**Kick-off: pocket video quadcopter for flying schools**

Flying schools want a small craft of their own for teaching people to fly by video. It is a palm-sized quadcopter, flown by radio while the pilot watches the live picture from its nose camera. The schools run their fleets hard in netted halls with flat floors, at 5 to 30 °C, and instructors do the repairs between lessons. We plan on 250 craft a year.

What it has to do:

- Fit a case compartment of 130 x 130 x 65 mm, propellers and aerials in place.
- Weigh no more than 45 g ready to fly.
- Fly for 5 minutes on one charge. The schools' chargers take single 3.7 V lithium cells, and their charging benches are planned for a mean flight power of 13 W.
- Give full thrust of at least 1.8 times its weight on a fresh charge.
- Work with the schools' 2.4 GHz handsets and 5.8 GHz analogue goggles, out to 100 m, with 10 mW of video power.
- Keep the picture up at full throttle and after the flight supply has cut out. The picture should last 45 minutes without attention.
- Survive a landing on one corner with 10 N, and a bump of 25 N straight on to the lens.
- Survive a blocked propeller without burning a motor, a lead or the battery.
- Let an instructor change a propeller, a motor or the control electronics without soldering.
- Show a bystander at a glance which end is the front.

We have printers, a laser cutter, small mills and lathes, a wire bench and an electronics bench. Around us are moulders, sheet-metal and spring shops, circuit-board assemblers, foam converters and the usual hobby-trade suppliers.

Please come back with a layout, a mass budget and an honest list of what still needs testing.

The designer's answer:

**What 45 g and five minutes ask for**

13 W for 5 minutes is 1.08 Wh, or 0.293 Ah at 3.7 V. A 250 mAh cell would last 4.3 minutes, so the flight cell is 300 mAh: 0.3 x 3.7 / 13 = 0.085 h, or 5.1 minutes. It weighs 8.9 g with its tape.

I aim at 40 g. The bought parts come to 31 g, of which the motors are 12.8 g. That leaves 9 g for the printed parts, control board, pads and leads, which is too little: the printed parts alone take 10 g and the rest some 3 g, so I expect 44 g. At 40 g each rotor carries 10 g in hover.

**Rotors within 130 mm**

Stock 55 mm push-on propellers on a 60 mm square leave 5 mm between the discs and measure 115 mm overall. With the same gap, 65 mm propellers need a 70 mm square and 135 mm, which is too much. Propellers on one diagonal turn the same way. The front pair is orange and the rear pair black, which shows the heading.

Each propeller sits directly on a 7 x 20 mm coreless brushed motor. Brushless motors would last longer, but four three-phase bridges need 24 transistors, where brushed motors need four.

I estimate hover at 17,000 rpm and 0.6 mN m. At 0.71 mN m/A that is about 0.85 A a motor, under its 1.1 A share of the 4.5 A that a 15C cell gives continuously. Counting all four at the cell's nominal 3.7 V gives 12.6 W. A fresh cell of 0.1 ohm sags from 4.2 to 3.4 V at 4 x 1.9 A, and I expect 25,000 rpm there. Thrust grows with speed squared: 40 g x (25/17)² = 86 g.

**Motors as legs**

The craft needs legs, and the motors already hang below the arms. Each can is pressed up into a ring at the arm's end, against a 1.2 mm lip that takes the thrust. A cup on its lower end is the foot. Between ring and cup lie 10.6 mm of steel. Closing that gap with a printed sleeve would add 0.36 g a leg and keep cooling air off the can.

Ring and cup have a 7.3 mm bore with two ribs drilled to 6.8 mm. The 1.2 mm wall goes oval and acts as the spring. Of the 0.2 mm grip, a small can may take 0.05, a large hole 0.09 and 55 K of warming 0.03, which leaves 0.03 mm.

That warming also picks the plastic. In a 30 °C hall the can reaches 85 °C. PLA softens near 60 °C and ABS near 100 °C, so frame, cover and cups are ABS. Bare steel that hot burns a hand, so each cup carries eight upright ribs, 1.8 mm apart, that keep fingers off the can but let air through. They add 0.16 g a leg. A collar ties their tops, as single ribs would snap, and is open where the leads pass.

**Two cells, stacked across the craft**

One shared cell would be lighter, but the picture would sag with the motors and die with them. The video set gets its own 200 mAh cell. Camera and transmitter draw 70 + 130 mA, so it lasts an hour.

Side by side, the cells would need 37 mm of width under a 32 mm deck, so I stack them. Lengthways, the camera and transmitter would block the front end. Crossways, the flight cell slides in from the left and the video cell from the right, each to a stop. The stack ends 1.0 mm above the floor.

Ramped sponge pads wedge the cells. The flight cell's pad is squeezed from 7 to 4.7 mm, the video cell's from 5 to 3.4 mm. The bay walls hold the cells in a bump on the nose. A bump of 25 N from the side, on 40 g, is 625 m/s², which asks 5.5 N of the flight cell's pad; I estimate 12 N, still to be tested.

**A frame that takes the corner landing**

The frame is one piece: tray, arms, rings, bays and camera holder. At 250 a year, with undercuts in several directions, it is printed rather than moulded. It lies top face down, so the arms bend along their layers. Walls are 1.2 mm, two beads of our 0.6 mm nozzle. Supports come out between the straps that form the bay shelves.

An arm is 5.2 x 7 mm with a 2 mm wire channel on top. Where the root blend ends, 10 N at 19.2 mm gives 192 N mm. With 116 mm⁴ and 3.9 mm to the far edge, that is 6.4 MPa, against roughly 30 MPa along the layers. The tray's corner is harder to calculate. Webs, gussets and braces carry the arm's root into the bay walls there.

**A camera that can be hit**

The holder's front wall stands in the camera's 7 mm neck. A bump moves the lens back 0.9 mm against a sponge pad, and then its flange lands on the wall. About 10 mm² bears 25 N, or 2.5 MPa. The lens also sits 3.7 mm behind the fronts of the motor rings.

A full bump pushes the camera off the 0.6 mm ledges under it. They can't be deeper than 0.9 mm, or the camera wouldn't pass them on its way in. So a 1 mm steel pin, pressed in from the left, crosses the holder's open underside; without it, only the pad's adhesive would keep the camera from dropping.

The same pad is the spring for assembly. Camera and transmitter are wired on the bench, joined by the pad and pushed up as one until both catch.

**Electronics and leads**

The control board is 27.5 x 29 mm, 0.8 mm FR4, assembled by reflow. Two rigid toes hold its left edge and one barb its right. A PET film under it carries the flight cell's pad and insulates the board there.

With 0.75 ohm in its winding and 0.1 ohm in the cell, a blocked motor could draw up to 4.2 V / 0.85 ohm = 4.9 A, or about 4.6 A with switch, shunt and leads counted, while its plug bears 2.5 A. The controller therefore reads a shunt for each motor and holds 2.2 A a motor and 8 A in all, within the 9 A battery plug. A blocked winding still takes 2.2² x 0.75 = 3.6 W at that limit, so a motor that is blocked for 0.2 s has to stop all four.

Each motor's leads turn up through the cup, rise beside the can and run along the arm to a plug on the board. The 1.3 mm thick plug passes edgeways through the 2 mm channel. The supply leads are pinched in a clip behind the bay. Forks hold the video aerial and the transmitter's supply leads, so that they don't lever on their solder pads.

The control aerial stands 31 mm, a quarter wave, above the board through an opening in the cover. The video aerial is a copper wire bent down on the left.

**Closing it without screws**

Screws would need bosses, and glue would block repairs. The 0.8 mm cover has four dovetails that slide 3.2 mm under ledges, and two ramped lips that click behind the tray's right wall. A fingernail under that edge frees it. Four 11 mm openings let air reach the board.

**Order of assembly and service**

Motors go in first, then cups, the video cell's pad, the video set and its pin, the control board with its supply leads already soldered, motor plugs, cover, propellers and cells. To change a motor, let it cool, pull its propeller, turn the other blades clear of the cover, slide the cover off, unplug the motor, pull the cup and push the can down and out. A spare board comes with its leads and socket, which pass out by a notch in the rear bay wall.

**Check against the brief**

- Compartment: met as drawn; 115 x 115 mm, and 53.2 mm to the aerial's tip, in 130 x 130 x 65 mm. That leaves the hoops 7.5 mm a side, of which I plan to use 3 mm.
- Mass: missed. I aim at 40 g, but the printed parts, control board and leads overrun their 9 g by some 4 g, and propeller hoops will add some 2.5 g. The frame must lose at least 2 g of these 47 g, and more if the hoops come out heavier, which its corner landing has to allow.
- Single 3.7 V cell: met.
- Five minutes at 13 W: missed. The 5.1 minutes hold only at 40 g, and use the whole charge, with no landing reserve. At 45 g, 12.6 W x 45 / 40 = 14.2 W leaves 4.7 minutes. Would the schools take that, or a heavier craft with a larger cell?
- Thrust: to be tested; 86 / 40 = 2.1 on a fresh cell, or 1.9 at the full 45 g, and less as it drains.
- Picture: separate supply met; 45 minutes to be tested at 5 °C. The hour is at rated capacity, but camera and transmitter need 3.3 V.
- Radio and 100 m: 10 mW on 5.8 GHz is met; range is to be tested, and with it how well the control aerial is matched on so small a board. Which protocol do the schools' handsets use? The board's radio must match it.
- Corner landing and nose bump: to be tested, above all at the tray's corners.
- Blocked propeller: to be tested. It depends on firmware that isn't part of this work. In case that hangs, I have the controller's watchdog switch all four motors off, which the test must show too.
- 5 to 30 °C: to be tested for creep of the motor grip, with the cups' ribs on, as they slow the cans' cooling. The flight cell sags more at 5 °C, so thrust and flight time must be measured there too.
- Hard use: motor life isn't shown. Brushes wear, so motors must be flown to the end of their life before release, to tell the schools how many spares they need.
- Repairs without soldering: met for propellers and motors. For the control board to be tested, as its barb has no release and the tray's right wall must be bent outward to free it. If the wall can't bear that repeatedly, the frame must get a release for the barb.
- Visible front: met.

There are no propeller guards, so a wall meets the blades first, or a pupil's hand or eye. Clip-on hoops must go round the outer tips; 115 + 2 x 3 = 121 mm still fits the case. Their clip has still to be worked out: it must bear a knock against a wall, yet leave the motor ring free to go oval. The model has neither the hoops nor the lighter frame yet, and both hold up its release. Some other weak spots stay open. The control aerial stands only 2 mm from the front right disc, and a knock can bend it into the blades, so it must move further in on the board before release. The 1 mm under the bays suits flat floors only. The cells and their plugs pull the balance just over 1 mm to the left, which the controller must trim.

design.py (build123d, millimetres) builds the pieces and their assembly, and ends with product, the parts list, where each made piece names the folder of its shop programs. Its other words: bodies: what moves as one, the first standing still; joins: how the copies of a body hold; joints: a tree, each at 0 in the pose drawn; cables: drawn only; order: each copy with the way it comes from, and how far; show: about six seconds of the product at work; yearly: how many are made in a year; spec: the ratings, loads, sizes and flows of such a product; turn: leaves its place by turning; drives: what moves each axis; balances: it walks, flies, swims or balances. Part 1 of 2:

FILE: design.py
"""Pocket FPV quadcopter. The nose points to -x, the craft's left side to -y."""
import math

from build123d import *


# Printed walls
WALL = 1.2  # two beads of the 0.6 mm nozzle
LAYER = 0.2
SHELF = 4 * LAYER
LEAD_IN, RAMP = 0.4, 1  # a mouth widens by the first over the second
PLAY = 0.2  # a side, in printed pockets

# Pads of soft EPDM sponge, as free thickness, length and width, then the thin end and the length of the ramp that a cell rides up.
# Each is squeezed by 28 to 33%, and so takes up the scatter of print and part
CELL_PAD = (7, 22, 10, 3, 12)  # between control board and flight cell; it grips packs from 7.5 mm thick
WEDGE_PAD = (5, 22, 4, 1.4, 8)  # beside the video cell
CAMERA_PAD, CAMERA_GAP = 5, 3.6  # a flat square between camera and transmitter, free and fitted

# Rotors and arms
ROTOR_PITCH = 60
ARM_REACH = ROTOR_PITCH / math.sqrt(2)
TOP = 25  # upper face of rings, arms and tray
ARM_W, ARM_H = 5.2, 7
ARM_Z = TOP - ARM_H
ROOT_BLEND, RING_BLEND = 6, 4
SLOT_W, SLOT_FROM, SLOT_TO = 2, 19, 35  # wire channel, measured along the arm from the middle
CHANNEL_FLOOR, WIRE_ENTRY, ENTRY_SLOPE = 4.2, 33.5, 2.2  # the floor stiffens the arm against twist; from the entry out the channel is open below, and passes the motor's plug
LIP_H, LIP_BORE = 1.2, 5.2  # the lip takes the motor's thrust

# Coreless motor 720
MOTOR_D, MOTOR_L = 7, 20
MOTOR_Z = TOP - LIP_H - MOTOR_L
# Ring and cup grip the can between two ribs at their mouths, drilled 0.2 under its size. The wall is the spring: it goes oval, and closes on the can.
# With a can 0.05 under, a hole 0.09 over and 55 K of warming (0.03), 0.03 is still left
SOCKET_D, GRIP_D, RIB_W, RIB_L = 7.3, 6.8, 2.4, 2.6
RING_D = SOCKET_D + 2 * WALL
SHAFT_D, SHAFT_TIP, END_PLAY = 1, 26.2, 0.05
CAN_WALL, BOSS_D, BOSS_H = 0.3, 2.8, 0.6
TUBE_D, TUBE_Z = 2.4, 6  # bearing tube
BUSH_D, BUSH_BORE, BUSH_L = 1.8, 1.03, 1.6
MAGNET_D, MAGNET_L = 5.2, 12.5
COIL_D, COIL_BORE, COIL_Z, COIL_L = 6.1, 5.5, 4.4, 14.4
COMMUTATOR_D, COMMUTATOR_Z, DISC_H = 1.6, 1.8, 1
CAP_D, CAP_FLANGE, CAP_FLOOR, CAP_H, CAP_BORE = 6.8, 0.6, 1.2, 3.6, 5
BRUSH_T, BRUSH_H, BRUSH_Z, BRUSH_TIP = 0.1, 0.8, 2.4, 0.5
LEAD_EXIT, LEAD_RISE, LEAD_PITCH = 1.6, 5.8, 0.8  # the leads leave and rise so far from the motor's axis

# Motor cup
CUP_H, CUP_FLOOR, CUP_FOOT, CUP_ROUND = 7.4, 1, 1.2, 2.5
GUARD_H, GUARD_GAPS = 10.2, 8  # the ribs round the can end 0.4 under the motor ring
CUP_WELL_D = 5.4  # room for the leads inside the ledge that backs the end cap
LUG_SLOT, LUG_REACH, LUG_Z, LUG_KNEE = 1.8, 7.4, 2.4, 4.2  # the lug's floor rises from the knee to LUG_Z

# Deck and cover
DECK_L, DECK_W = 32, 33
POCKET_L, POCKET_W, POCKET_R = DECK_L - 2 * WALL, DECK_W - 2 * WALL, 1
COVER_T, COVER_HORN = 0.8, 23  # the horns run so far out along the arms
OPENING_D, OPENING_PITCH = 11, 14
COVER_LIP_L, COVER_LIP_H, LIP_PITCH, LIP_RAMP = 3, 0.8, 12, 1.4  # two lips stop the cover on the left, two ramped ones lock it on the right
HOOK_PITCH, HOOK_L, HOOK_H, HOOK_PLAY, COVER_SLIDE = 14.6, 2.6, 2, 0.3, 3.2  # four dovetails, which slide to the left under their ledges and never bend
LEDGE_W, LEDGE_LAND = 0.8, 0.6
WEB_T, WEB_GAP = 2, 11  # under the board's ends; the supply leads rise through the gap
PASS_W, PASS_H = 7.4, 5  # notch in the rear bay wall, by which the flight socket goes out
SLIT_W = 12  # air inlet in the front wall, under the cover

# Control board, in a pocket for 27.5 x 29 x 7
BOARD_L, BOARD_W, BOARD_T, BOARD_CORNER = 27.5, 29, 0.8, 1.5
BOARD_Z, SEAT_Y, GUIDE_Y = 21.4, 12.6, 10.4
BOARD_TOP = BOARD_Z + BOARD_T
TOE_CATCH, BARB_L, BARB_CATCH = 1, 5, 0.6  # two rigid toes on the left, one barb on the right wall
MOTOR_SOCKET_AT = (10.1, 6.6)  # one toward each corner
SUPPLY_PADS, SUPPLY_HOLE = {"plus": (12, -1.6), "minus": (12, 1.6)}, 1.1
AERIAL_AT, AERIAL_HOLE = (-6.6, 11), 0.8
AERIAL_D, AERIAL_CORE, AERIAL_L = 1.2, 0.6, 31  # a quarter wave at 2.4 GHz
FILM_R, FILM_T, CELL_PAD_Y = 1, 0.2, -1  # the film is as large as the cell pad's back

# Battery bays, across the craft: the flight cell goes in from the left, the video cell from the right, each up to a stop
UPPER_W, UPPER_H = 20, 10
LOWER_W, LOWER_H, LOWER_L = 19, 5, 31
UPPER_Z = ARM_Z - UPPER_H
LOWER_Z = UPPER_Z - SHELF - LOWER_H
BAY_ROOM = UPPER_W + 2 * PLAY
BAY_W = BAY_ROOM + 2 * WALL
STRAP_W = 5  # each shelf is three straps
SILL_H, STOP_W = 1.4, 4  # the flight cell's stop, which a long thin pack goes over, and the video cell's two
LOWER_MOUTH, POST_L = 10.5, 2.4  # the lower bay ends short, so that fingers can pinch the cell; a post there shields the pad's thin end
BAY_HOLE_D, BAY_HOLE_PITCH = 5, 9  # lightening holes
BRACE_Y = 12  # a brace stands on each bay wall from here to its end
CLIP_X, CLIP_Y, CLIP_L, CLIP_H, CLIP_SLOT = 13.9, -7, 3, 3.4, 1  # pinches the supply leads behind the rear bay wall

# Cells, as width, thickness and length of the pouch; the protection board lies beyond that, under the tape
FLIGHT_CELL, FLIGHT_CELL_END, POUCH_R = (20, 8.5, 30), -22, 1  # size 852030
TAPE_L, TAPE_T, TAPE_STEP, TAPE_R = 5.4, 0.1, 0.5, 2.5
TAB_GAP_X, TAB_GAP_W, TAB_GAP_DEEP = 2.5, 1.4, 2
FLIGHT_STOP = FLIGHT_CELL_END + TAPE_L + FLIGHT_CELL[2]
VIDEO_CELL, VIDEO_GUARD_L = (17, 4.5, 30), 2  # size 451730
VIDEO_CELL_X, VIDEO_CELL_L, VIDEO_STOP = (BAY_ROOM - VIDEO_CELL[0]) / 2, VIDEO_CELL[2] + VIDEO_GUARD_L, WALL - LOWER_L / 2

# Video transmitter, upright ahead of the bays in a pocket for a module of 20 x 5 x 24
VTX_W, VTX_T, VTX_H, VTX_PCB, VTX_POCKET_W, VTX_POCKET_T = 22, 3, 19, 1, 24, 5
VTX_X = -BAY_W / 2 - VTX_T  # its front face
VTX_FRONT = -BAY_W / 2 - VTX_POCKET_T - WALL  # outside of the pocket
VTX_TOP, VTX_GRIP, VTX_ROOF, VTX_CATCH = 20.4, 9.4, 2, 0.5
VTX_Z = VTX_TOP - VTX_H
SHIELD_W, SHIELD_H, SHIELD_R = 18, 17, 0.6
WHIP_D, WHIP_REACH, WHIP_DROP, WHIP_BEND = 0.6, 5, 9.5, 1.5  # a quarter wave at 5.8 GHz beyond the board's edge
WHIP_AT = (VTX_X + VTX_PCB + WHIP_D / 2, -(VTX_W + SHIELD_W) / 4, 12.6)

# Camera, 9.5 x 9.5
CAMERA_W, CAMERA_L, CAMERA_Z, CAMERA_R = 9.5, 6, 13.2, 0.4
CAMERA_X = VTX_X - CAMERA_GAP  # its back
HOLDER_W, HOLDER_Z, CAMERA_CATCH = 13.4, 12.7, 0.6  # the holder is square, and open below
PIN_D, PIN_BORE, PIN_L = 1, 0.95, 13  # lies across the holder, just under the camera
PIN_AT = (CAMERA_X - CAMERA_L / 2, CAMERA_Z - (CAMERA_W + PLAY + PIN_D) / 2)
CAMERA_PCB, CAMERA_PARTS, CAMERA_CHIP = 1, 1, 6.5
SENSOR_W, SENSOR_H, SENSOR_ROOM, LIGHT_BORE = 5, 0.8, 1, 4
NECK_D, NECK_L, LENS_D, LENS_L, LENS_EDGE = 7, 2.1, 9.5, 5, 0.8
GLASS_D, GLASS_CLEAR, GLASS_T, BEZEL = 6, 5, 1.8, 0.7

# Stock propeller, 55 mm
PROP_Z = 29.2  # plane of the blades
HUB_D, HUB_FOOT_D, HUB_TIP_D, HUB_DOME = 4.4, 4, 1.4, 2.4
HUB_UNDER, HUB_OVER, HUB_BAND = 3.8, 3.4, 1.4  # from the plane of the blades
PROP_BORE, PROP_MOUTH = 0.95, 0.3  # grips the 1 mm shaft
BLADE_PITCH, BLADE_STEEPEST, BLADE_CAMBER = 24, 30, 0.05
BLADE_ROOT_T, BLADE_TIP_T, BLADE_EDGE = 0.9, 0.25, 0.15
BLADE_ROWS = [(1, 2.8), (3.5, 3.6), (6, 5.2), (9, 7), (12, 7.9), (15, 8), (18, 7.6), (21, 6.8), (23.5, 5.8), (25.5, 4.6), (26.8, 3.2), (27.5, 1.4)]  # radius and width

# Plugs: length, width and height of the nose that goes in, and the pitch of the poles
FLIGHT_PLUG = (5.5, 4.8, 3, 2)
VIDEO_PLUG = (3, 3.2, 2, 1.25)
PLUG_TAIL, PLUG_WALL, SHROUD = 3.5, 0.8, 1.4  # the shroud is so many times as long as the nose
FLIGHT_PLUG_AT = Location((5.2, -39.2, 8), (0, 0, 14))
VIDEO_PLUG_AT = Location((3, 24, 5), (0, 0, 180))
MOTOR_SOCKET, MOTOR_PLUG, MOTOR_PITCH, MOTOR_PLUG_Z, MOTOR_KEY = (4.2, 4.5, 1.4), (3, 3.9, 1.3), 1.2, 0.25, 0.6
MOTOR_MOUTH = 2.5  # from the socket's place on the board to where the leads leave
POWER_D, MOTOR_LEAD_D, THIN_D = 1.3, 0.7, 0.6  # leads of 24 AWG in silicone, of 28 AWG and of 30 AWG

# Name, angle of the arm, sense (1 anticlockwise from above), angle of the blades
ROTORS = [("front left", 225, -1, 158), ("front right", 135, 1, 20), ("rear right", 45, -1, 130), ("rear left", 315, 1, 115)]

BASE = (Align.CENTER, Align.CENTER, Align.MIN)
UP, DOWN = (0, 0, 1), (0, 0, -1)


def level(z):
    return Plane.XY.offset(z)


def on_arm(angle, along, across, z):
    """A point given along and across the arm that leaves the middle at this angle."""
    return Vector(along, across, z).rotate(Axis.Z, angle)


def plan():
    """Outline of deck, arms and motor rings, blended into each other."""
    with BuildSketch() as sketch:
        Rectangle(DECK_L, DECK_W)
        for angle in (45, -45):
            Rectangle(2 * ARM_REACH, ARM_W, rotation=angle)
        with GridLocations(ROTOR_PITCH, ROTOR_PITCH, 2, 2):
            Circle(RING_D / 2)
        reach = lambda v: math.hypot(v.X, v.Y)
        fillet([v for v in sketch.vertices() if ARM_REACH - RING_D < reach(v) < ARM_REACH - WALL], RING_BLEND)
        fillet([v for v in sketch.vertices() if reach(v) < DECK_L], ROOT_BLEND)
    return sketch.sketch


def motor_bore(depth):
    """The hollow of ring or cup, up from its mouth at the origin. Its ribs lie across the arm, toward +y and -y."""
    with BuildPart() as bore:
        Cylinder(SOCKET_D / 2, depth, align=BASE)
        Box(RIB_W, RING_D, depth, align=BASE, mode=Mode.SUBTRACT)
        with BuildSketch(Plane.XZ):
            Polygon((0, 0), (GRIP_D / 2 + LEAD_IN, 0), (GRIP_D / 2, LEAD_IN), (GRIP_D / 2, RIB_L), (SOCKET_D / 2, RIB_L + LEAD_IN), (SOCKET_D / 2, depth), (0, depth), align=None)
        revolve(axis=Axis.Z)
    return bore.part


def make_main_frame():
    keel, seat = LOWER_Z - WALL, BOARD_Z - PLAY
    with BuildPart() as frame:
        # Tray, arms and rings
        extrude(level(ARM_Z) * plan(), ARM_H)
        with BuildSketch(level(ARM_Z)):
            RectangleRounded(POCKET_L, POCKET_W, POCKET_R)
        extrude(amount=ARM_H, mode=Mode.SUBTRACT)

        # Under the board, webs tie the bay walls to the end walls, and gussets carry the arms' roots into both
        with BuildSketch(level(ARM_Z)):
            with GridLocations((POCKET_L + BAY_W) / 2 - WALL, (POCKET_W + WEB_GAP) / 2, 2, 2):
                Rectangle((POCKET_L - BAY_W) / 2 + WALL, (POCKET_W - WEB_GAP) / 2)
        extrude(amount=WEB_T)
        with BuildSketch(level(ARM_Z)):
            with GridLocations((POCKET_L + BAY_W) / 2 - WALL, POCKET_W / 2 + SEAT_Y, 2, 2):
                Rectangle((POCKET_L - BAY_W) / 2 + WALL, POCKET_W / 2 - SEAT_Y)
        extrude(amount=seat - ARM_Z)

        # Motor sockets: the can goes in from below, up to the lip
        with Locations(level(ARM_Z)):
            with PolarLocations(ARM_REACH, 4, 45):
                add(motor_bore(ARM_H - LIP_H), mode=Mode.SUBTRACT)
                Cylinder(LIP_BORE / 2, ARM_H, align=BASE, mode=Mode.SUBTRACT)

        # Wire channels: open on top along the arm, open below beside the ring
        with BuildSketch(level(ARM_Z + CHANNEL_FLOOR)):
            with PolarLocations((SLOT_FROM + SLOT_TO) / 2, 4, 45):
                SlotOverall(SLOT_TO - SLOT_FROM, SLOT_W)
        extrude(amount=ARM_H, mode=Mode.SUBTRACT)
        entry_to, floor = ARM_REACH - RING_D / 2, ARM_Z + CHANNEL_FLOOR
        with BuildSketch(Plane.XZ, mode=Mode.PRIVATE) as entry:
            Polygon((WIRE_ENTRY, ARM_Z), (entry_to, ARM_Z), (entry_to, TOP - WALL), (WIRE_ENTRY - ENTRY_SLOPE, TOP - WALL), (WIRE_ENTRY - ENTRY_SLOPE, floor),
                    (WIRE_ENTRY, floor - ENTRY_SLOPE), align=None)
        for _, angle, _, _ in ROTORS:
            extrude(Rot(Z=angle) * entry.sketch, SLOT_W / 2, both=True, mode=Mode.SUBTRACT)

        # Bay walls, which rise at their ends into the seats of the board
        guide = BOARD_W / 2 + 2 * PLAY
        with BuildSketch(Plane.YZ, mode=Mode.PRIVATE) as wall:
            Polygon((0, keel), (LOWER_L / 2, keel), (LOWER_L / 2, UPPER_Z), (DECK_W / 2, ARM_Z), (DECK_W / 2, TOP), (POCKET_W / 2, TOP), (guide, TOP - WALL),
                    (guide, seat), (SEAT_Y, seat), (SEAT_Y, ARM_Z), (0, ARM_Z), align=None)
            mirror(about=Plane.YZ)
            with Locations((0, UPPER_Z + UPPER_H / 2)):
                with GridLocations(2 * BAY_HOLE_PITCH, 0, 2, 1):
                    Circle(BAY_HOLE_D / 2, mode=Mode.SUBTRACT)
            # The toe that the board's left edge goes under
            tip = TOE_CATCH - BOARD_W / 2
            Polygon((-POCKET_W / 2, BOARD_TOP), (tip, BOARD_TOP), (tip, BOARD_TOP + SHELF), (-POCKET_W / 2, TOP - LAYER), align=None)
        for side in (-1, 1):
            extrude(Pos(X=side * BAY_W / 2) * wall.sketch, WALL, dir=(-side, 0, 0))
        with BuildSketch(Plane.YZ):
            with Locations((0, ARM_Z)):
                RectangleRounded(PASS_W, 2 * PASS_H, POCKET_R)
        extrude(amount=BAY_W / 2, mode=Mode.SUBTRACT)

        # Braces, as deep as the webs, take a landing from the arms' roots into the walls' ends, across the layers
        with BuildSketch(Plane.XZ, mode=Mode.PRIVATE) as brace:
            Polygon((BAY_W / 2, UPPER_Z - SHELF), (POCKET_L / 2, ARM_Z), (BAY_W / 2, ARM_Z), align=None)
            mirror(about=Plane.YZ)
        for side in (-1, 1):
            extrude(Pos(Y=side * BRACE_Y) * brace.sketch, LOWER_L / 2 - BRACE_Y, dir=(0, side, 0))

        # Lower bay: three straps above and three below, between which the supports come out
        end = LOWER_L / 2
        for z, thickness, to in ((UPPER_Z - SHELF, SHELF, end), (keel, WALL, LOWER_MOUTH)):
            with Locations((0, (to - end) / 2, z)):
                with GridLocations(0, (to + end - STRAP_W) / 2, 1, 3):
                    Box(BAY_ROOM, STRAP_W, thickness, align=BASE)
        with Locations((0, LOWER_MOUTH + STRAP_W, keel)):
            Box(BAY_W, 2 * STRAP_W, WALL + LOWER_H, align=BASE, mode=Mode.SUBTRACT)

        # The stops that set the cells' places, and the post with the lower bay's lead-in
        with Locations((0, (FLIGHT_STOP + end) / 2, UPPER_Z)):
            Box(BAY_ROOM, end - FLIGHT_STOP, SILL_H, align=BASE)
        side_x, post_x = BAY_ROOM / 2, BAY_ROOM / 2 - LOWER_W
        with BuildSketch(level(LOWER_Z)):
            with Locations((0, VIDEO_STOP - WALL / 2)):
                with GridLocations(BAY_ROOM - STOP_W, 0, 2, 1):
                    Rectangle(STOP_W, WALL)
            Polygon((-side_x, LOWER_MOUTH), (-side_x, LOWER_MOUTH - POST_L), (post_x, LOWER_MOUTH - POST_L), (post_x, LOWER_MOUTH - POST_L + LEAD_IN), align=None)
        extrude(amount=LOWER_H)
        with BuildSketch(level(LOWER_Z)):
            Polygon((side_x, LOWER_MOUTH - RAMP), (side_x + LEAD_IN, LOWER_MOUTH), (side_x, LOWER_MOUTH), align=None)
        extrude(amount=LOWER_H, mode=Mode.SUBTRACT)
        with BuildSketch(level(UPPER_Z)):
            Polygon((-side_x - LEAD_IN, -end - RAMP), (side_x + LEAD_IN, -end - RAMP), (side_x, RAMP - end), (-side_x, RAMP - end), align=None)
        extrude(amount=UPPER_H, mode=Mode.SUBTRACT)

        # Clip for the supply leads, which are pushed up into it
        foot = ARM_Z - CLIP_H
        with BuildSketch(Plane.XZ.offset(-CLIP_Y)):
            for side, back in ((-1, BAY_W / 2), (1, DECK_L / 2)):
                jaw = CLIP_X + side * CLIP_SLOT / 2
                Polygon(*[(jaw + side * LEAD_IN, foot), (back, foot), (back, ARM_Z), (jaw, ARM_Z), (jaw, foot + LEAD_IN)][::side], align=None)
        extrude(amount=CLIP_L / 2, both=True)

        # Transmitter pocket, open below; its roof slopes back into the front wall
        mouth = VTX_TOP - VTX_GRIP
        with BuildSketch(Plane.XZ):
            Polygon((VTX_FRONT, mouth), (-BAY_W / 2, mouth), (-BAY_W / 2, seat), (-POCKET_L / 2, seat), (-POCKET_L / 2, BOARD_Z + VTX_ROOF),
                    (-DECK_L / 2, BOARD_Z + VTX_ROOF), (VTX_FRONT, BOARD_Z), align=None)
        extrude(amount=VTX_POCKET_W / 2 + WALL, both=True)
        with Locations((-(BAY_W + VTX_POCKET_T) / 2, 0, mouth)):
            Box(VTX_POCKET_T, VTX_POCKET_W, VTX_GRIP, align=BASE, mode=Mode.SUBTRACT)
        with Locations((-BAY_W / 2 - VTX_T / 4, 0, VTX_TOP)):
            Box(VTX_T / 2, VTX_POCKET_W, WALL, align=BASE, mode=Mode.SUBTRACT)
        with Locations(((VTX_FRONT - BAY_W / 2) / 2, 0, seat)):
            Box(-VTX_FRONT - BAY_W / 2, SLIT_W, TOP - seat, align=BASE, mode=Mode.SUBTRACT)
        # The camera pad gives while the shield passes this barb, and then presses it back over it
        shield = VTX_Z + (VTX_H - SHIELD_H) / 2 - PLAY
        with BuildSketch(Plane.XZ):
            Polygon((-BAY_W / 2, keel), (-BAY_W / 2, shield), (-BAY_W / 2 - VTX_CATCH, shield), (-BAY_W / 2 - VTX_CATCH, shield - LAYER), align=None)
        extrude(amount=BARB_L / 2, both=True)
        # A fork in each side wall keeps the aerial and the supply leads from levering on their solder pads
        with BuildSketch(Plane.XZ):
            with Locations((WHIP_AT[0], mouth)):
                SlotCenterToCenter(2 * (WHIP_AT[2] - mouth), WHIP_D + 2 * PLAY, rotation=90)
        extrude(amount=DECK_W / 2, both=True, mode=Mode.SUBTRACT)

        # Camera holder, open below. Its front wall stands in the camera's neck, and so takes a pull or a bump on the lens
        face, chin, floor = CAMERA_X - CAMERA_L, HOLDER_Z - HOLDER_W / 2, CAMERA_Z - CAMERA_W / 2
        nose, depth = Plane.YZ.offset(face - WALL), VTX_FRONT + WALL - face
        with BuildSketch(nose) as outline:
            with Locations((0, HOLDER_Z)):
                Rectangle(HOLDER_W, HOLDER_W)
            fillet(outline.vertices().group_by(Axis.Y)[-1], WALL)
        extrude(amount=WALL + depth)
        with Locations((face + depth / 2, 0, chin)):
            Box(depth, CAMERA_W + 2 * PLAY, HOLDER_W - WALL, align=BASE, mode=Mode.SUBTRACT)
        with BuildSketch(Plane.YZ.offset(face)):
            with Locations((0, chin + RAMP / 2)):
                Trapezoid(CAMERA_W + 2 * (PLAY + LEAD_IN), RAMP, math.degrees(math.atan2(RAMP, LEAD_IN)))
        extrude(amount=depth, mode=Mode.SUBTRACT)
        # The pad presses the camera's body forward on to these two ledges
        with BuildSketch(Plane.XZ):
            Polygon((face, chin), (face + CAMERA_CATCH, floor - RAMP), (face + CAMERA_CATCH, floor), (face, floor), align=None)
        extrude(amount=CAMERA_W / 2 + PLAY + LEAD_IN, both=True)
        with BuildSketch(nose):
            with Locations((0, chin)):
                SlotCenterToCenter(2 * (CAMERA_Z - chin), NECK_D + 2 * PLAY, rotation=90)
        extrude(amount=WALL + CAMERA_CATCH, mode=Mode.SUBTRACT)
        # Holes, drilled to size, for the pin that holds the camera up when a bump pushes it back off the ledges
        with BuildSketch(Plane.XZ):
            with Locations(PIN_AT):
                Circle(PIN_BORE / 2)
        extrude(amount=HOLDER_W, both=True, mode=Mode.SUBTRACT)

        # End guides of the board, and the undercut ledges for the cover's dovetails
        end, wall_x = BOARD_L / 2 + PLAY, POCKET_L / 2
        with BuildSketch(Plane.XZ, mode=Mode.PRIVATE) as rib:
            Polygon((end, BOARD_Z), (wall_x, BOARD_Z), (wall_x, TOP - HOOK_H - PLAY), (end, BOARD_TOP - LAYER), align=None)
            mirror(about=Plane.YZ)
        with BuildSketch(Plane.XZ, mode=Mode.PRIVATE) as ledge:
            tip = wall_x - LEDGE_W
            Polygon((wall_x, TOP - LEDGE_LAND - LEDGE_W), (wall_x, TOP), (tip, TOP), (tip, TOP - LEDGE_LAND), align=None)
            mirror(about=Plane.YZ)
        for side in (-1, 1):
            extrude(Pos(Y=side * GUIDE_Y) * rib.sketch, WALL / 2, both=True)
            extrude(Pos(Y=side * HOOK_PITCH / 2) * ledge.sketch, HOOK_L / 2, both=True)
        # A nail goes under the cover's right edge here, to lift its locking lips
        with BuildSketch(Plane.YZ):
            Polygon((DECK_W / 2, TOP - WALL), (DECK_W / 2, TOP), (DECK_W / 2 - WALL / 2, TOP), align=None)
        extrude(amount=(LIP_PITCH + COVER_LIP_L) / 2 + LEAD_IN, both=True, mode=Mode.SUBTRACT)

        # The side walls are the board's springs: each gives 0.25, the left one at its boss, while the barb on the right goes by
        edge, wall_y = (BOARD_W + PLAY) / 2, POCKET_W / 2
        tip = BOARD_W / 2 - BARB_CATCH
        with BuildSketch(Plane.YZ):
            Polygon((-wall_y, seat), (-edge, seat), (-edge, BOARD_TOP + LAYER), (-wall_y, BOARD_TOP + WALL), align=None)
            Polygon((edge, seat), (wall_y, seat), (wall_y, TOP - LAYER), (tip, BOARD_TOP + 2 * LAYER), (tip, BOARD_TOP), (edge, BOARD_TOP), align=None)
        extrude(amount=BARB_L / 2, both=True)
    return frame.part


def make_top_cover():
    with BuildPart() as cover:
        extrude(plan(), COVER_T)
        # The horns slope down on to the arms
        with BuildSketch(Plane.XZ):
            Polygon((0, 0), (COVER_HORN, 0), (COVER_HORN, LAYER), (COVER_HORN - COVER_T + LAYER, COVER_T), (0, COVER_T), align=None)
        revolve(axis=Axis.Z, mode=Mode.INTERSECT)
        with BuildSketch():
            with GridLocations(OPENING_PITCH, OPENING_PITCH, 2, 2):
                Circle(OPENING_D / 2)
            with PolarLocations((SLOT_FROM + SLOT_TO) / 2, 4, 45):
                SlotOverall(SLOT_TO - SLOT_FROM, SLOT_W)
        extrude(amount=COVER_T, mode=Mode.SUBTRACT)
        # The left lips end the slide. The right ones ride over the tray's wall, for which the plate bends along its layers, and drop behind it
        edge, foot = POCKET_W / 2 - PLAY, -COVER_LIP_H
        with BuildSketch(Plane.YZ, mode=Mode.PRIVATE) as lips:
            Polygon((-edge, 0), (-edge, foot), (WALL - edge, foot), (WALL - edge, 0), align=None)
            Polygon((edge - WALL / 2 - LIP_RAMP, 0), (edge - WALL / 2, foot), (edge, foot), (edge, 0), align=None)
        # Dovetails, at 45 degrees so that they print without support
        leg, tip, neck = POCKET_L / 2 - LEDGE_W - PLAY, POCKET_L / 2 - PLAY, PLAY - LEDGE_LAND - HOOK_PLAY
        with BuildSketch(Plane.XZ, mode=Mode.PRIVATE) as hook:
            Polygon((leg - WALL, 0), (leg - WALL, -HOOK_H), (tip - PLAY, -HOOK_H), (tip, PLAY - HOOK_H), (tip, neck - LEDGE_W), (leg, neck), (leg, 0), align=None)
            mirror(about=Plane.YZ)
        for side in (-1, 1):
            extrude(Pos(X=side * LIP_PITCH / 2) * lips.sketch, COVER_LIP_L / 2, both=True)
            extrude(Pos(Y=side * HOOK_PITCH / 2) * hook.sketch, HOOK_L / 2, both=True)
    return cover.part


def make_motor_cup():
    """Foot and lower motor socket. The lug, which guides the leads up, points to +x."""
    with BuildPart() as cup:
        with BuildSketch(Plane.XZ) as side:
            Polygon((0, 0), (RING_D / 2 - CUP_FOOT, 0), (RING_D / 2, CUP_FOOT), (RING_D / 2, CUP_H), (0, CUP_H), align=None)
            fillet(side.vertices().sort_by_distance((RING_D / 2, CUP_FOOT, 0))[0], CUP_ROUND)
        revolve(axis=Axis.Z)
        with BuildSketch(Plane.XZ):
            Polygon((0, 0), (LUG_KNEE, 0), (LUG_REACH, LUG_Z), (LUG_REACH, CUP_H), (0, CUP_H), align=None)
        extrude(amount=LUG_SLOT / 2 + WALL, both=True)
        fillet(cup.edges().filter_by(Axis.Z).group_by(Axis.X)[-1], WALL)
        # The ribs end above the motor's end cap, and grip only the steel
        with Locations(Location((0, 0, CUP_H), (180, 0, 0))):
            add(motor_bore(CUP_H - MOTOR_Z), mode=Mode.SUBTRACT)
            Cylinder(CUP_WELL_D / 2, CUP_H - CUP_FLOOR, align=BASE, mode=Mode.SUBTRACT)
        with BuildSketch(Plane.XZ):
            Polygon((0, CUP_FLOOR), (LUG_KNEE, CUP_FLOOR), (LUG_REACH - WALL, LUG_Z), (LUG_REACH - WALL, CUP_H), (0, CUP_H), align=None)
        extrude(amount=LUG_SLOT / 2, both=True, mode=Mode.SUBTRACT)
        # Ribs keep fingers off the hot can. The collar that ties them is open toward the lug, where the leads pass as the cup goes on
        add(ring(RING_D, GRIP_D + 2 * LEAD_IN, CUP_H, GUARD_H))
        with Locations((0, 0, CUP_H)):
            with PolarLocations(RING_D / 2, GUARD_GAPS):
                Box(RING_D / 2, LUG_SLOT, GUARD_H - WALL, align=BASE, mode=Mode.SUBTRACT)
        with Locations((RING_D / 2, 0, CUP_H)):
            Box(RING_D / 2, LUG_SLOT, GUARD_H, align=BASE, mode=Mode.SUBTRACT)
    return cup.part


def camber_line(radius, width, sense):
    """Trailing edge, middle and leading edge of the blade's section at this radius, as (y, z)."""
    slope = min(BLADE_PITCH / (2 * math.pi * radius), math.tan(math.radians(BLADE_STEEPEST)))
    return [(-sense * width / 2, -slope * width / 2), (0, BLADE_CAMBER * width), (sense * width / 2, slope * width / 2)]


def propeller(sense):
    """Two twisted, cambered blades on a domed hub. Sense 1 lifts when it turns anticlockwise from above."""
    depth = MOTOR_Z + SHAFT_TIP - PROP_Z
    with BuildPart() as prop:
        for radius, width in BLADE_ROWS:
            line = camber_line(radius, width, sense)
            thickness = BLADE_ROOT_T + (BLADE_TIP_T - BLADE_ROOT_T) * radius / BLADE_ROWS[-1][0]
            upper, lower = ([(y, z + side * t / 2) for (y, z), t in zip(line, (BLADE_EDGE, thickness, BLADE_EDGE))] for side in (1, -1))
            with BuildSketch(Plane.YZ.offset(radius)):
                with BuildLine():
                    ThreePointArc(*upper)
                    Line(upper[2], lower[2])
                    ThreePointArc(*lower[::-1])
                    Line(lower[0], upper[0])
                make_face()
        blade = loft()
        add(blade.rotate(Axis.Z, 180))
        with BuildSketch(Plane.XZ):
            with BuildLine():
                Polyline((HUB_TIP_D / 2, HUB_OVER), (0, HUB_OVER), (0, -HUB_UNDER), (HUB_FOOT_D / 2, -HUB_UNDER), (HUB_D / 2, -HUB_BAND), (HUB_D / 2, HUB_BAND))
                RadiusArc((HUB_D / 2, HUB_BAND), (HUB_TIP_D / 2, HUB_OVER), -HUB_DOME)
            make_face()
        revolve(axis=Axis.Z)
        # The shaft bottoms in the bore, which sets the propeller's height
        with Locations((0, 0, -HUB_UNDER)):
            Cylinder(PROP_BORE / 2, HUB_UNDER + depth, align=BASE, mode=Mode.SUBTRACT)
            Cone(PROP_BORE / 2 + PROP_MOUTH, PROP_BORE / 2, PROP_MOUTH, align=BASE, mode=Mode.SUBTRACT)
    return prop.part


def make_ccw_propeller():
    return propeller(1)


def make_cw_propeller():
    with BuildPart() as prop:
        add(propeller(1))
        mirror(about=Plane.XZ, mode=Mode.REPLACE)
    return prop.part


def motor_socket_at(angle):
    """Place of the socket for the motor on this arm. Its leads leave along +y, which points to the nearer side wall."""
    corner = on_arm(angle, 1, 0, 0)
    x, y = (math.copysign(size, way) for size, way in zip(MOTOR_SOCKET_AT, corner))
    return Location((x, y, BOARD_TOP), (0, 0, 0 if y > 0 else 180))


def make_control_board():
    with BuildPart() as board:
        with BuildSketch() as outline:
            Rectangle(BOARD_L, BOARD_W)
            chamfer(outline.vertices(), BOARD_CORNER)
            with Locations(*SUPPLY_PADS.values()):
                Circle(SUPPLY_HOLE / 2, mode=Mode.SUBTRACT)
            with Locations(AERIAL_AT):
                Circle(AERIAL_HOLE / 2, mode=Mode.SUBTRACT)
        extrude(amount=BOARD_T)
    return board.part


def make_insulating_film():
    with BuildPart() as film:
        with BuildSketch():
            RectangleRounded(*CELL_PAD[1:3], FILM_R)
        extrude(amount=FILM_T)
    return film.part


def pad_profile(thickness, length, width, thin_end, ramp):
    """Side of a pad that is stuck on by its long back. The cell comes from -x, past the thin end, and rides up the ramp."""
    return [(length / 2, 0), (length / 2, -thickness), (ramp - length / 2, -thickness), (-length / 2, -thin_end), (-length / 2, 0)]


def ramped_pad(sizes):
    with BuildPart() as pad:
        with BuildSketch():
            Polygon(*pad_profile(*sizes)[::-1], align=None)
        extrude(amount=sizes[2])
    return pad.part


def make_cell_pad():
    return ramped_pad(CELL_PAD)


def make_wedge_pad():
    return ramped_pad(WEDGE_PAD)


def make_camera_pad():
    with BuildPart() as pad:
        Box(CAMERA_CHIP, CAMERA_CHIP, CAMERA_PAD, align=BASE)
    return pad.part


def make_camera_pin():
    with BuildPart() as pin:
        Cylinder(PIN_D / 2, PIN_L)
    return pin.part


def make_control_aerial():
    """Insulated solid wire; its stripped end goes through the board."""
    with BuildPart() as aerial:
        Cylinder(AERIAL_D / 2, AERIAL_L, align=BASE)
        with Locations((0, 0, -2 * BOARD_T)):
            Cylinder(AERIAL_CORE / 2, 2 * BOARD_T, align=BASE)
    return aerial.part


def make_video_aerial():
    """Bare wire that leaves the transmitter's pad to the left and turns down."""
    with BuildPart() as aerial:
        with BuildLine():
            FilletPolyline((0, 0, 0), (0, -WHIP_REACH, 0), (0, -WHIP_REACH, -WHIP_DROP), radius=WHIP_BEND)
        with BuildSketch(Plane.XZ):
            Circle(WHIP_D / 2)
        sweep()
    return aerial.part


# The motor's parts, except the bushes, have their origin under the end cap
def make_motor_can():
    """Drawn can with the bearing tube that hangs from its top."""
    roof = MOTOR_L - CAN_WALL
    with BuildPart() as can:
        with BuildSketch(Plane.XZ):
            Polygon((MOTOR_D / 2, CAP_FLANGE), (MOTOR_D / 2, roof), (MOTOR_D / 2 - CAN_WALL, MOTOR_L), (BOSS_D / 2, MOTOR_L), (BOSS_D / 2, MOTOR_L + BOSS_H),
                    (BUSH_D / 2, MOTOR_L + BOSS_H), (BUSH_D / 2, TUBE_Z), (TUBE_D / 2, TUBE_Z), (TUBE_D / 2, roof), (MOTOR_D / 2 - CAN_WALL, roof),
                    (MOTOR_D / 2 - CAN_WALL, CAP_FLANGE), align=None)
        revolve(axis=Axis.Z)
    return can.part


def ring(outside, inside, z, height):
    with BuildPart() as part:
        with BuildSketch(level(z)):
            Circle(outside / 2)
            Circle(inside / 2, mode=Mode.SUBTRACT)
        extrude(amount=height)
    return part.part


def make_motor_magnet():
    return ring(MAGNET_D, TUBE_D, TUBE_Z, MAGNET_L)


def make_motor_bush():
    return ring(BUSH_D, BUSH_BORE, 0, BUSH_L)


def make_motor_winding():
    return ring(COIL_D, COIL_BORE, COIL_Z, COIL_L)


def make_motor_shaft():
    """Shaft with commutator, winding carrier and the collar that takes the propeller's pull."""
    with BuildPart() as shaft:
        for d, z0, z1 in ((SHAFT_D, CAP_FLOOR + END_PLAY, SHAFT_TIP), (COMMUTATOR_D, COMMUTATOR_Z, TUBE_Z - END_PLAY), (COIL_BORE, COIL_Z, COIL_Z + DISC_H)):
            with Locations((0, 0, z0)):
                Cylinder(d / 2, z1 - z0, align=BASE)
    return shaft.part


def make_motor_end_cap():
    with BuildPart() as cap:
        Cylinder(CAP_D / 2, CAP_FLANGE, align=BASE)
        Cylinder(MOTOR_D / 2 - CAN_WALL, CAP_H, align=BASE)
        with Locations((0, 0, CAP_FLOOR)):
            Cylinder(CAP_BORE / 2, CAP_H, align=BASE, mode=Mode.SUBTRACT)
    return cap.part


def make_motor_brush():
    """A leaf from the end cap's wall that lies on the commutator."""
    with BuildPart() as brush:
        with BuildSketch(level(BRUSH_Z)):
            with Locations((-BRUSH_TIP, COMMUTATOR_D / 2)):
                Rectangle(CAP_BORE, BRUSH_T, align=Align.MIN)
            Circle(CAP_BORE / 2, mode=Mode.INTERSECT)
        extrude(amount=BRUSH_H)
    return brush.part


def pouch(width, height, y0, y1, radius):
    """A pouch cell that lies along y on z = 0."""
    with BuildPart() as cell:
        with BuildSketch(Plane.XZ.offset(-y1)):
            with Locations((0, height / 2)):
                RectangleRounded(width, height, radius)
        extrude(amount=y1 - y0)
        fillet(cell.edges().filter_by(Plane.XZ), radius / 2)
    return cell.part


def taped_end(grow):
    """The flight cell's tab end, round its protection board, with a furrow between the two folded tabs."""
    width, thickness, _ = FLIGHT_CELL
    with BuildPart() as end:
        step = TAPE_STEP - grow
        add(pouch(width - 2 * step, thickness - 2 * step, TAPE_T - grow, TAPE_L + TAPE_R, TAPE_R + grow).moved(Pos(Z=step)))
        with Locations((TAB_GAP_X, 0, 0)):
            Box(TAB_GAP_W - 2 * grow, 2 * (TAB_GAP_DEEP - grow), thickness, align=BASE, mode=Mode.SUBTRACT)
        split(bisect_by=Plane.XZ.offset(-TAPE_L), keep=Keep.TOP)
    return end.part


def make_flight_cell():
    width, thickness, length = FLIGHT_CELL
    with BuildPart() as cell:
        add(pouch(width, thickness, TAPE_L, TAPE_L + length, POUCH_R))
        add(taped_end(0))
    return cell.part


def make_cell_tape():
    """Polyimide tape that insulates the tabs."""
    with BuildPart() as tape:
        add(taped_end(TAPE_T))
        add(taped_end(0), mode=Mode.SUBTRACT)
    return tape.part


def make_video_cell():
    return pouch(*VIDEO_CELL[:2], 0, VIDEO_CELL_L, POUCH_R)


def make_video_transmitter():
    """A bare board with a shield can on its back."""
    with BuildPart() as module:
        Box(VTX_PCB, VTX_W, VTX_H, align=(Align.MIN, Align.CENTER, Align.MIN))
        with BuildSketch(Plane.YZ.offset(VTX_PCB)):
            with Locations((0, VTX_H / 2)):
                RectangleRounded(SHIELD_W, SHIELD_H, SHIELD_R)
        extrude(amount=VTX_T - VTX_PCB)
    return module.part


# The camera's parts have their origin at its back and look along +z
def make_camera_board():
    with BuildPart() as board:
        Box(CAMERA_CHIP, CAMERA_CHIP, CAMERA_PARTS, align=BASE)
        with Locations((0, 0, CAMERA_PARTS)):
            Box(CAMERA_W, CAMERA_W, CAMERA_PCB, align=BASE)
        with Locations((0, 0, CAMERA_PARTS + CAMERA_PCB)):
            Box(SENSOR_W, SENSOR_W, SENSOR_H, align=BASE)
    return board.part


def make_camera_barrel():
    foot, front = CAMERA_PARTS + CAMERA_PCB, CAMERA_L + NECK_L + LENS_L
    with BuildPart() as barrel:
        with BuildSketch(level(foot)):
            RectangleRounded(CAMERA_W, CAMERA_W, CAMERA_R)
        extrude(amount=CAMERA_L - foot)
        with Locations((0, 0, foot)):
            Cylinder(NECK_D / 2, front - foot, align=BASE)
        with Locations((0, 0, front - LENS_L)):
            Cylinder(LENS_D / 2, LENS_L, align=BASE)
        back_rim, front_rim = barrel.edges().filter_by(GeomType.CIRCLE).sort_by(SortBy.RADIUS)[-2:].sort_by(Axis.Z)
        chamfer(front_rim, LENS_EDGE)
        chamfer(back_rim, CAMERA_R)
        with Locations((0, 0, foot)):
            Box(SENSOR_W + 2 * SENSOR_ROOM, SENSOR_W + 2 * SENSOR_ROOM, SENSOR_H + SENSOR_ROOM, align=BASE, mode=Mode.SUBTRACT)
            Cylinder(LIGHT_BORE / 2, front - foot, align=BASE, mode=Mode.SUBTRACT)
        add(make_camera_lens(), mode=Mode.SUBTRACT)
        with Locations((0, 0, front - BEZEL)):
            Cone(GLASS_CLEAR / 2, GLASS_CLEAR / 2 + BEZEL, BEZEL, align=BASE, mode=Mode.SUBTRACT)
    return barrel.part


def make_camera_lens():
    front = CAMERA_L + NECK_L + LENS_L
    with BuildPart() as lens:
        with BuildSketch(Plane.XZ):
            with BuildLine():
                Polyline((0, front), (0, front - GLASS_T), (GLASS_D / 2, front - GLASS_T), (GLASS_D / 2, front - BEZEL), (GLASS_CLEAR / 2, front - BEZEL))
                TangentArc((0, front), (GLASS_CLEAR / 2, front - BEZEL), tangent=(1, 0))
            make_face()
        revolve(axis=Axis.Z)
    return lens.part


def plug(length, width, height, pitch):
    """The cell's half of a plug pair. Its nose, keyed by a rib, goes in along +x from the origin."""
    with BuildPart() as part:
        with BuildSketch(Plane.YZ):
            Rectangle(width, height)
            with Locations((0, height / 2)):
                Rectangle(pitch / 2, PLUG_WALL)
        extrude(amount=length)
        with BuildSketch(Plane.YZ):
            RectangleRounded(width + PLUG_WALL, height + PLUG_WALL / 2, PLUG_WALL / 2)
        extrude(amount=-PLUG_TAIL)
        with BuildSketch(Plane.YZ.offset(length)):
            with GridLocations(pitch, 0, 2, 1):
                Circle(pitch / 8)
        extrude(amount=PLUG_WALL - length, mode=Mode.SUBTRACT)
    return part.part


def socket(length, width, height, pitch):
    """The craft's half: a shroud round two pins."""
    with BuildPart() as part:
        with BuildSketch(Plane.YZ):
            RectangleRounded(width + 2 * PLUG_WALL, height + 2 * PLUG_WALL, PLUG_WALL)
        extrude(amount=length * SHROUD)
        with BuildSketch(Plane.YZ):
            RectangleRounded(width, height, PLUG_WALL / 2)
        extrude(amount=length * SHROUD + PLUG_TAIL)
        add(plug(length, width, height, pitch), mode=Mode.SUBTRACT)
    return part.part


def make_flight_plug():
    return plug(*FLIGHT_PLUG)


def make_flight_socket():
    return socket(*FLIGHT_PLUG)


def make_video_plug():
    return plug(*VIDEO_PLUG)


def make_video_socket():
    return socket(*VIDEO_PLUG)


def make_motor_plug():
    """Its narrower tail keys it, and keeps it from being pulled out by its leads."""
    width, length, height = MOTOR_PLUG
    with BuildPart() as part:
        with BuildSketch(level(MOTOR_PLUG_Z)):
            with Locations((0, MOTOR_MOUTH - (length + MOTOR_KEY) / 2)):
                Rectangle(width, length - MOTOR_KEY)
            with Locations((0, MOTOR_MOUTH - MOTOR_KEY / 2)):
                Rectangle(width - MOTOR_KEY, MOTOR_KEY)
        extrude(amount=height)
    return part.part


def make_motor_socket():
    width, length, height = MOTOR_SOCKET
    with BuildPart() as part:
        with Locations((0, MOTOR_MOUTH - length / 2)):
            Box(width, length, height, align=BASE)
        add(make_motor_plug(), mode=Mode.SUBTRACT)
    return part.part


def wire(d, colour, *route):
    """A lead through (point, direction) pairs on the airframe."""
    through = [["airframe", [round(v, 2) for v in Vector(at)], [round(v, 3) for v in Vector(way).normalized()]] for at, way in route]
    return {"d": d, "finish": f"{colour} plastic", "through": through}


def motor_leads(angle, sense):
    """From the end cap through the cup's lug, up beside the can, and along the arm's channel to the plug; the plus lead is the first."""
    inward, bend = on_arm(angle, -1, 0, 0), (LEAD_RISE - LEAD_EXIT) / 2
    rise, plug_z, place = ARM_REACH - LEAD_RISE, MOTOR_PLUG_Z + MOTOR_PLUG[2] / 2, motor_socket_at(angle)
    channel = BOARD_TOP + plug_z
    for side, colour in zip((-1, 1), ("white", "black") if sense > 0 else ("red", "blue")):
        at = lambda along, z: on_arm(angle, along, side * LEAD_PITCH / 2, z)
        yield wire(MOTOR_LEAD_D, colour,
                   (at(ARM_REACH - LEAD_EXIT, MOTOR_Z), DOWN), (at(rise + bend, MOTOR_Z - bend), inward), (at(rise, MOTOR_Z), UP),
                   (at(rise, channel - bend), UP), (at(rise - bend, channel), inward), (at(SLOT_FROM, channel), inward),
                   (at(MOTOR_SOCKET_AT[0] * math.sqrt(2) + RAMP, channel), inward), ((place * Pos(-side * MOTOR_PITCH / 2, MOTOR_MOUTH, plug_z)).position, -place.y_axis.direction))


def pole(place, sizes, end, side):
    """Where a lead meets the cell's end (-1) or the craft's end (1) of a plug pair, and which way it lies there."""
    length, _, _, pitch = sizes
    x = -PLUG_TAIL if end < 0 else length * SHROUD + PLUG_TAIL
    return (place * Pos(x, side * pitch / 2)).position, place.x_axis.direction


def flight_leads():
    """The loop at the left side: from the cell's tabs to the plug, and from the socket under the rear arm through the clip to the board."""
    end = lambda which, side: pole(FLIGHT_PLUG_AT, FLIGHT_PLUG, which, side)
    yield wire(POWER_D, "red", ((-7.5, FLIGHT_CELL_END, 12), (-0.6, -1, -0.3)), ((-11, -31, 9), (0, -1, -0.2)), ((-5.5, -40.5, 8), (1, -0.6, 0)), end(-1, -1))
    yield wire(POWER_D, "black", ((-7.5, FLIGHT_CELL_END, 10.3), (-0.6, -1, -0.4)), ((-11, -30.5, 7), (0, -1, -0.2)), ((-5.5, -39.5, 6.5), (1, -0.6, 0.1)), end(-1, 1))
    clip = lambda z: [((CLIP_X, CLIP_Y + side * CLIP_L / 2, z), (0, 1, 0)) for side in (-1, 1)]
    yield wire(POWER_D, "red", end(1, -1), ((21.5, -31, 10.5), (-0.1, 1, 0.4)), ((16.8, -17, 16.2), (-0.4, 1, 0.3)), ((15.3, -12, 17.2), (-0.4, 1, 0)), *clip(17.2),
               ((*SUPPLY_PADS["plus"], BOARD_Z), UP))
    yield wire(POWER_D, "black", end(1, 1), ((20.5, -29.5, 9), (-0.2, 1, 0.4)), ((16.4, -17, 14.6), (-0.4, 1, 0.3)), ((14.9, -12, 15.7), (-0.35, 1, 0.1)), *clip(15.8),
               ((13.6, -3, 15.9), (-0.2, 1, 0.1)), ((*SUPPLY_PADS["minus"], BOARD_Z), UP))


def video_leads():
    """At the right side: from the video cell through its plug pair and the fork to the transmitter's back, and three wires from the camera's back, under the holder and in a loop, to its front."""
    fork_x, pad_y, fork_z = WHIP_AT
    for side, colour in ((1, "red"), (-1, "black")):
        apart, z = side * VIDEO_PLUG[3] / 2, fork_z - (1 - side) * LEAD_PITCH / 2
        yield wire(THIN_D, colour, ((7.5 + apart, VIDEO_STOP + VIDEO_CELL_L, 5), (0.5, 1, 0)), ((9.5 + apart, 21 - apart / 2, 5), (0, 1, 0)), pole(VIDEO_PLUG_AT, VIDEO_PLUG, -1, -side))
        yield wire(THIN_D, colour, pole(VIDEO_PLUG_AT, VIDEO_PLUG, 1, -side), ((-12.5 - apart, 20, 9 + apart), (-0.6, -1, 0.8)), ((fork_x, VTX_POCKET_W / 2 + WALL, z), (0, -1, 0)),
                   ((fork_x, -pad_y, z), (0, -1, 0)))
    for k, colour in ((1, "red"), (0, "yellow"), (-1, "black")):
        apart, beside = k * LEAD_PITCH, (CAMERA_W + CAMERA_CHIP) / 4
        yield wire(THIN_D, colour, ((CAMERA_X - CAMERA_PARTS, beside, CAMERA_Z + k), (1, 0, 0)), ((-17.4 + apart, beside, 9), DOWN), ((-17.8 + apart, 6, 5.2), (-0.2, 1, 0)),
                   ((-21.5 + apart, 8, 10), UP), ((-20.5 + apart, 10, 13.5), (0.3, 1, 0)), ((-19.5 + apart, 11.5, 9.5), DOWN), ((VTX_X, 9.5, 6 + k), (1, 0, 0)))


def motor_parts(n):
    return [f"Motor {part}-{n}" for part in ("can", "magnet", "end cap", "shaft", "winding")] + [f"Motor {part}-{k}" for part in ("bush", "brush") for k in (2 * n - 1, 2 * n)]


def flight(*stages):
    turned, show = [0] * len(ROTORS), [{"light": True, "seconds": 0.5}]
    for seconds, turns in stages:
        turned = [so_far + round(360 * more) for so_far, more in zip(turned, turns)]
        show.append({"move": {name: sense * angle for (name, _, sense, _), angle in zip(ROTORS, turned)}, "seconds": seconds, "steady": True})
    return show

# Each motor's +x, with the cup's lug, points in along its arm
MOTORS = [Location(on_arm(angle, ARM_REACH, 0, MOTOR_Z), (0, 0, angle + 180)) for _, angle, _, _ in ROTORS]
PROPS = [Location(on_arm(angle, ARM_REACH, 0, PROP_Z), (0, 0, blades)) for _, angle, _, blades in ROTORS]
CAMERA_AT = Location((CAMERA_X, 0, CAMERA_Z), (0, -90, 0))
SOCKETS = [motor_socket_at(angle) for _, angle, _, _ in ROTORS]
# The wedge pad's back lies on the lower bay's front wall, between the stop and the post
WEDGE_AT = Plane((-BAY_ROOM / 2, (VIDEO_STOP + LOWER_MOUTH - POST_L) / 2, LOWER_Z + (LOWER_H + WEDGE_PAD[2]) / 2), (0, -1, 0), DOWN).location

if __name__ == "__main__":
    cup, cw, ccw = make_motor_cup(), make_cw_propeller(), make_ccw_propeller()
    can, magnet, bush, cap, brush = make_motor_can(), make_motor_magnet(), make_motor_bush(), make_motor_end_cap(), make_motor_brush()
    shaft, winding, motor_plug, motor_socket = make_motor_shaft(), make_motor_winding(), make_motor_plug(), make_motor_socket()
    assembly = Compound(children=[
        Location((0, 0, 0)) * make_main_frame(),  # Main frame-1
        Location((0, 0, TOP)) * make_top_cover(),  # Top cover-1
        *[at * Pos(Z=-MOTOR_Z) * cup for at in MOTORS],  # Motor cup
        *[at * can for at in MOTORS],  # Motor can
        *[at * magnet for at in MOTORS],  # Motor magnet
        *[at * Pos(Z=z) * bush for at in MOTORS for z in (TUBE_Z, MOTOR_L + BOSS_H - BUSH_L)],  # Motor bush
        *[at * cap for at in MOTORS],  # Motor end cap
        *[at * Rot(Z=turn) * brush for at in MOTORS for turn in (0, 180)],  # Motor brush
        *[at * shaft for at in MOTORS],  # Motor shaft
        *[at * winding for at in MOTORS],  # Motor winding
        PROPS[0] * cw,  # Front CW propeller-1
        PROPS[1] * ccw,  # Front CCW propeller-1
        PROPS[2] * cw,  # Rear CW propeller-1
        PROPS[3] * ccw,  # Rear CCW propeller-1
        Location((0, 0, BOARD_Z)) * make_control_board(),  # Control board-1
        Location((*AERIAL_AT, BOARD_TOP)) * make_control_aerial(),  # Control aerial-1
        *[at * motor_socket for at in SOCKETS],  # Motor socket
        *[at * motor_plug for at in SOCKETS],  # Motor plug
        Location((0, CELL_PAD_Y, BOARD_Z - FILM_T), (0, 0, 90)) * make_insulating_film(),  # Insulating film-1
        Plane.YZ.location * Pos(CELL_PAD_Y, BOARD_Z - FILM_T, -CELL_PAD[2] / 2) * make_cell_pad(),  # Cell pad-1
        WEDGE_AT * make_wedge_pad(),  # Wedge pad-1
        CAMERA_AT * Pos(Z=-(CAMERA_PAD + CAMERA_GAP) / 2) * make_camera_pad(),  # Camera pad-1
        Location((VTX_X, 0, VTX_Z)) * make_video_transmitter(),  # Video transmitter-1
        Location(WHIP_AT) * make_video_aerial(),  # Video aerial-1
        CAMERA_AT * make_camera_board(),  # Camera board-1
        CAMERA_AT * make_camera_barrel(),  # Camera barrel-1
        CAMERA_AT * make_camera_lens(),  # Camera lens-1
        Location((PIN_AT[0], 0, PIN_AT[1]), (90, 0, 0)) * make_camera_pin(),  # Camera pin-1
        Location((0, FLIGHT_CELL_END, UPPER_Z)) * make_flight_cell(),  # Flight cell-1
        Location((0, FLIGHT_CELL_END, UPPER_Z)) * make_cell_tape(),  # Cell tape-1
        Location((VIDEO_CELL_X, VIDEO_STOP, LOWER_Z)) * make_video_cell(),  # Video cell-1
        FLIGHT_PLUG_AT * make_flight_plug(),  # Flight plug-1
        FLIGHT_PLUG_AT * make_flight_socket(),  # Flight socket-1
        VIDEO_PLUG_AT * make_video_plug(),  # Video plug-1
        VIDEO_PLUG_AT * make_video_socket(),  # Video socket-1
    ])

MOTOR = "coreless motor 720, 7 x 20, shaft 1, 3.7 V, 48000 rpm, 0.75 ohm, run at 2.2 A (two clockwise, two anticlockwise)"
CAMERA = "caseless CMOS camera 520 TVL, 9.5 x 9.5, 3.3 to 5 V, 70 mA, with lens"
TRANSMITTER = "video transmitter module 5.8 GHz 10 mW, 22 x 19 x 3, 3.3 to 5 V, 130 mA"
FLIGHT_PACK = "LiPo pouch cell 852030, 3.7 V 300 mAh, 15C and 30C burst, with protection board (trips at 12 A, 2.8 V and 4.28 V)"
VIDEO_PACK = "LiPo pouch cell 451730, 3.7 V 200 mAh 5C, with protection board (trips at 2 A, 2.8 V and 4.28 V)"
PROPELLER = "push-on propeller 55 mm, two blades, for a 1 mm shaft"
MOTOR_PAIR = "plug pair Molex Pico-EZmate 78171-0002 / 78172-0002, 2 poles, 1.2 mm pitch, 2.5 A on 28 AWG"
FLIGHT_PAIR = "battery plug pair BT2.0, 2 poles, 9 A and 15 A burst"
VIDEO_PAIR = "plug pair Molex PicoBlade 51021 / 51047, 2 poles, 1.25 mm pitch"
PROPELLERS = ["Front CW propeller-1", "Front CCW propeller-1", "Rear CW propeller-1", "Rear CCW propeller-1"]
NUMBERS = range(1, len(ROTORS) + 1)

product = {
    "name": "Pocket FPV quadcopter",
    "yearly": 250,
    "pieces": {
        "Main frame": {"folder": "main_frame", "material": "ABS", "finish": "white plastic"},
        "Top cover": {"folder": "top_cover", "material": "ABS", "finish": "white plastic"},
        "Motor cup": {"folder": "motor_cup", "material": "ABS", "finish": "white plastic"},
        "Front CW propeller": {"bought": f"{PROPELLER}, clockwise, orange", "material": "PP", "finish": "#ff6a13 plastic", "grams": 0.25},
        "Front CCW propeller": {"bought": f"{PROPELLER}, anticlockwise, orange", "material": "PP", "finish": "#ff6a13 plastic", "grams": 0.25},
        "Rear CW propeller": {"bought": f"{PROPELLER}, clockwise, black", "material": "PP", "finish": "black plastic", "grams": 0.25},
        "Rear CCW propeller": {"bought": f"{PROPELLER}, anticlockwise, black", "material": "PP", "finish": "black plastic", "grams": 0.25},
        "Control board": {"folder": "control_board", "material": "FR4", "finish": "#35503c plastic"},
        "Insulating film": {"folder": "insulating_film", "material": "PET", "finish": "clear"},
        "Cell pad": {"folder": "cell_pad", "material": "foam", "finish": "dark grey rubber"},
        "Wedge pad": {"folder": "wedge_pad", "material": "foam", "finish": "dark grey rubber"},
        "Camera pad": {"folder": "camera_pad", "material": "foam", "finish": "dark grey rubber"},
        "Video aerial": {"folder": "video_aerial", "material": "copper", "finish": "copper"},
        "Control aerial": {"bought": "hook-up wire, solid copper 0.6, PVC 1.2, cut to length", "finish": "black plastic", "grams": 0.11},
        "Motor can": {"bought": MOTOR, "finish": "nickel", "material": "steel DC01", "grams": 1.1},
        "Motor magnet": {"bought": MOTOR, "finish": "blackened steel", "grams": 1.45},
        "Motor bush": {"bought": MOTOR, "finish": "bronze", "material": "sintered bronze", "grams": 0.02},
        "Motor end cap": {"bought": MOTOR, "finish": "black plastic", "grams": 0.08},
        "Motor brush": {"bought": MOTOR, "finish": "silver", "grams": 0.002},
        "Motor shaft": {"bought": MOTOR, "finish": "stainless steel", "material": "stainless steel 420", "grams": 0.2},
        "Motor winding": {"bought": MOTOR, "finish": "copper", "material": "copper", "grams": 0.32},
        "Camera board": {"bought": CAMERA, "finish": "green plastic", "grams": 0.4},
        "Camera barrel": {"bought": CAMERA, "finish": "black plastic", "grams": 0.7},
        "Camera lens": {"bought": CAMERA, "finish": "clear", "material": "glass", "grams": 0.1},
        "Camera pin": {"bought": "stainless spring wire 1 mm, cut to length", "finish": "stainless steel", "grams": 0.08},
        "Video transmitter": {"bought": TRANSMITTER, "finish": "#2f3a33 plastic", "grams": 1.8},
        "Flight cell": {"bought": FLIGHT_PACK, "finish": "aluminium", "grams": 8.8},
        "Cell tape": {"bought": FLIGHT_PACK, "finish": "#c8861c plastic", "grams": 0.05},
        "Video cell": {"bought": VIDEO_PACK, "finish": "aluminium", "grams": 4.4},
        "Motor plug": {"bought": MOTOR_PAIR, "finish": "black plastic", "grams": 0.02},
        "Motor socket": {"bought": MOTOR_PAIR, "finish": "#ece6d6 plastic", "grams": 0.03},
        "Flight plug": {"bought": FLIGHT_PAIR, "finish": "#ece6d6 plastic", "grams": 0.2},
        "Flight socket": {"bought": FLIGHT_PAIR, "finish": "#ece6d6 plastic", "grams": 0.3},
        "Video plug": {"bought": VIDEO_PAIR, "finish": "#ece6d6 plastic", "grams": 0.07},
        "Video socket": {"bought": VIDEO_PAIR, "finish": "#ece6d6 plastic", "grams": 0.1},
    },
    "bodies": {"airframe": ["Main frame-1"], **{f"{name} rotor": [f"Motor shaft-{n}", f"Motor winding-{n}", prop] for n, (name, *_), prop in zip(NUMBERS, ROTORS, PROPELLERS)}},
    "joins": [
        *[[f"Motor can-{n}", "Main frame-1", "press"] for n in NUMBERS],
        *[[f"Motor cup-{n}", f"Motor can-{n}", "press"] for n in NUMBERS],
        *[[prop, f"Motor shaft-{n}", "press"] for n, prop in zip(NUMBERS, PROPELLERS)],
        ["Top cover-1", "Main frame-1", "snap"],
        ["Control board-1", "Main frame-1", "snap"],
        ["Video transmitter-1", "Main frame-1", "snap"],
        ["Camera barrel-1", "Main frame-1", "snap"],
        ["Camera pin-1", "Main frame-1", "press"],
        ["Control aerial-1", "Control board-1", "solder"],
        *[[f"Motor socket-{n}", "Control board-1", "solder"] for n in NUMBERS],
        ["Video aerial-1", "Video transmitter-1", "solder"],
        # The film is PET tape with acrylic adhesive on both faces: one holds it on the board, the other holds the cell pad by its cut back
        ["Insulating film-1", "Control board-1", "glue"],
        ["Cell pad-1", "Insulating film-1", "glue"],
        # Cyanoacrylate on the wedge pad's cut back; the stop and the post take the cell's drag
        ["Wedge pad-1", "Main frame-1", "glue"],
        # The camera pad is cut flat from tape that is sticky on both faces, and nothing slides on it
        ["Camera pad-1", "Camera board-1", "glue"],
        ["Camera pad-1", "Video transmitter-1", "glue"],
        # The cells aren't loose: each lies against its stop, wedged by its pad with about 12 N (flight) and 6 N (video); a bump of 64 g asks 5.5 and 2.8
        ["Flight cell-1", "Main frame-1", "rests"],
        ["Video cell-1", "Main frame-1", "rests"],
    ],
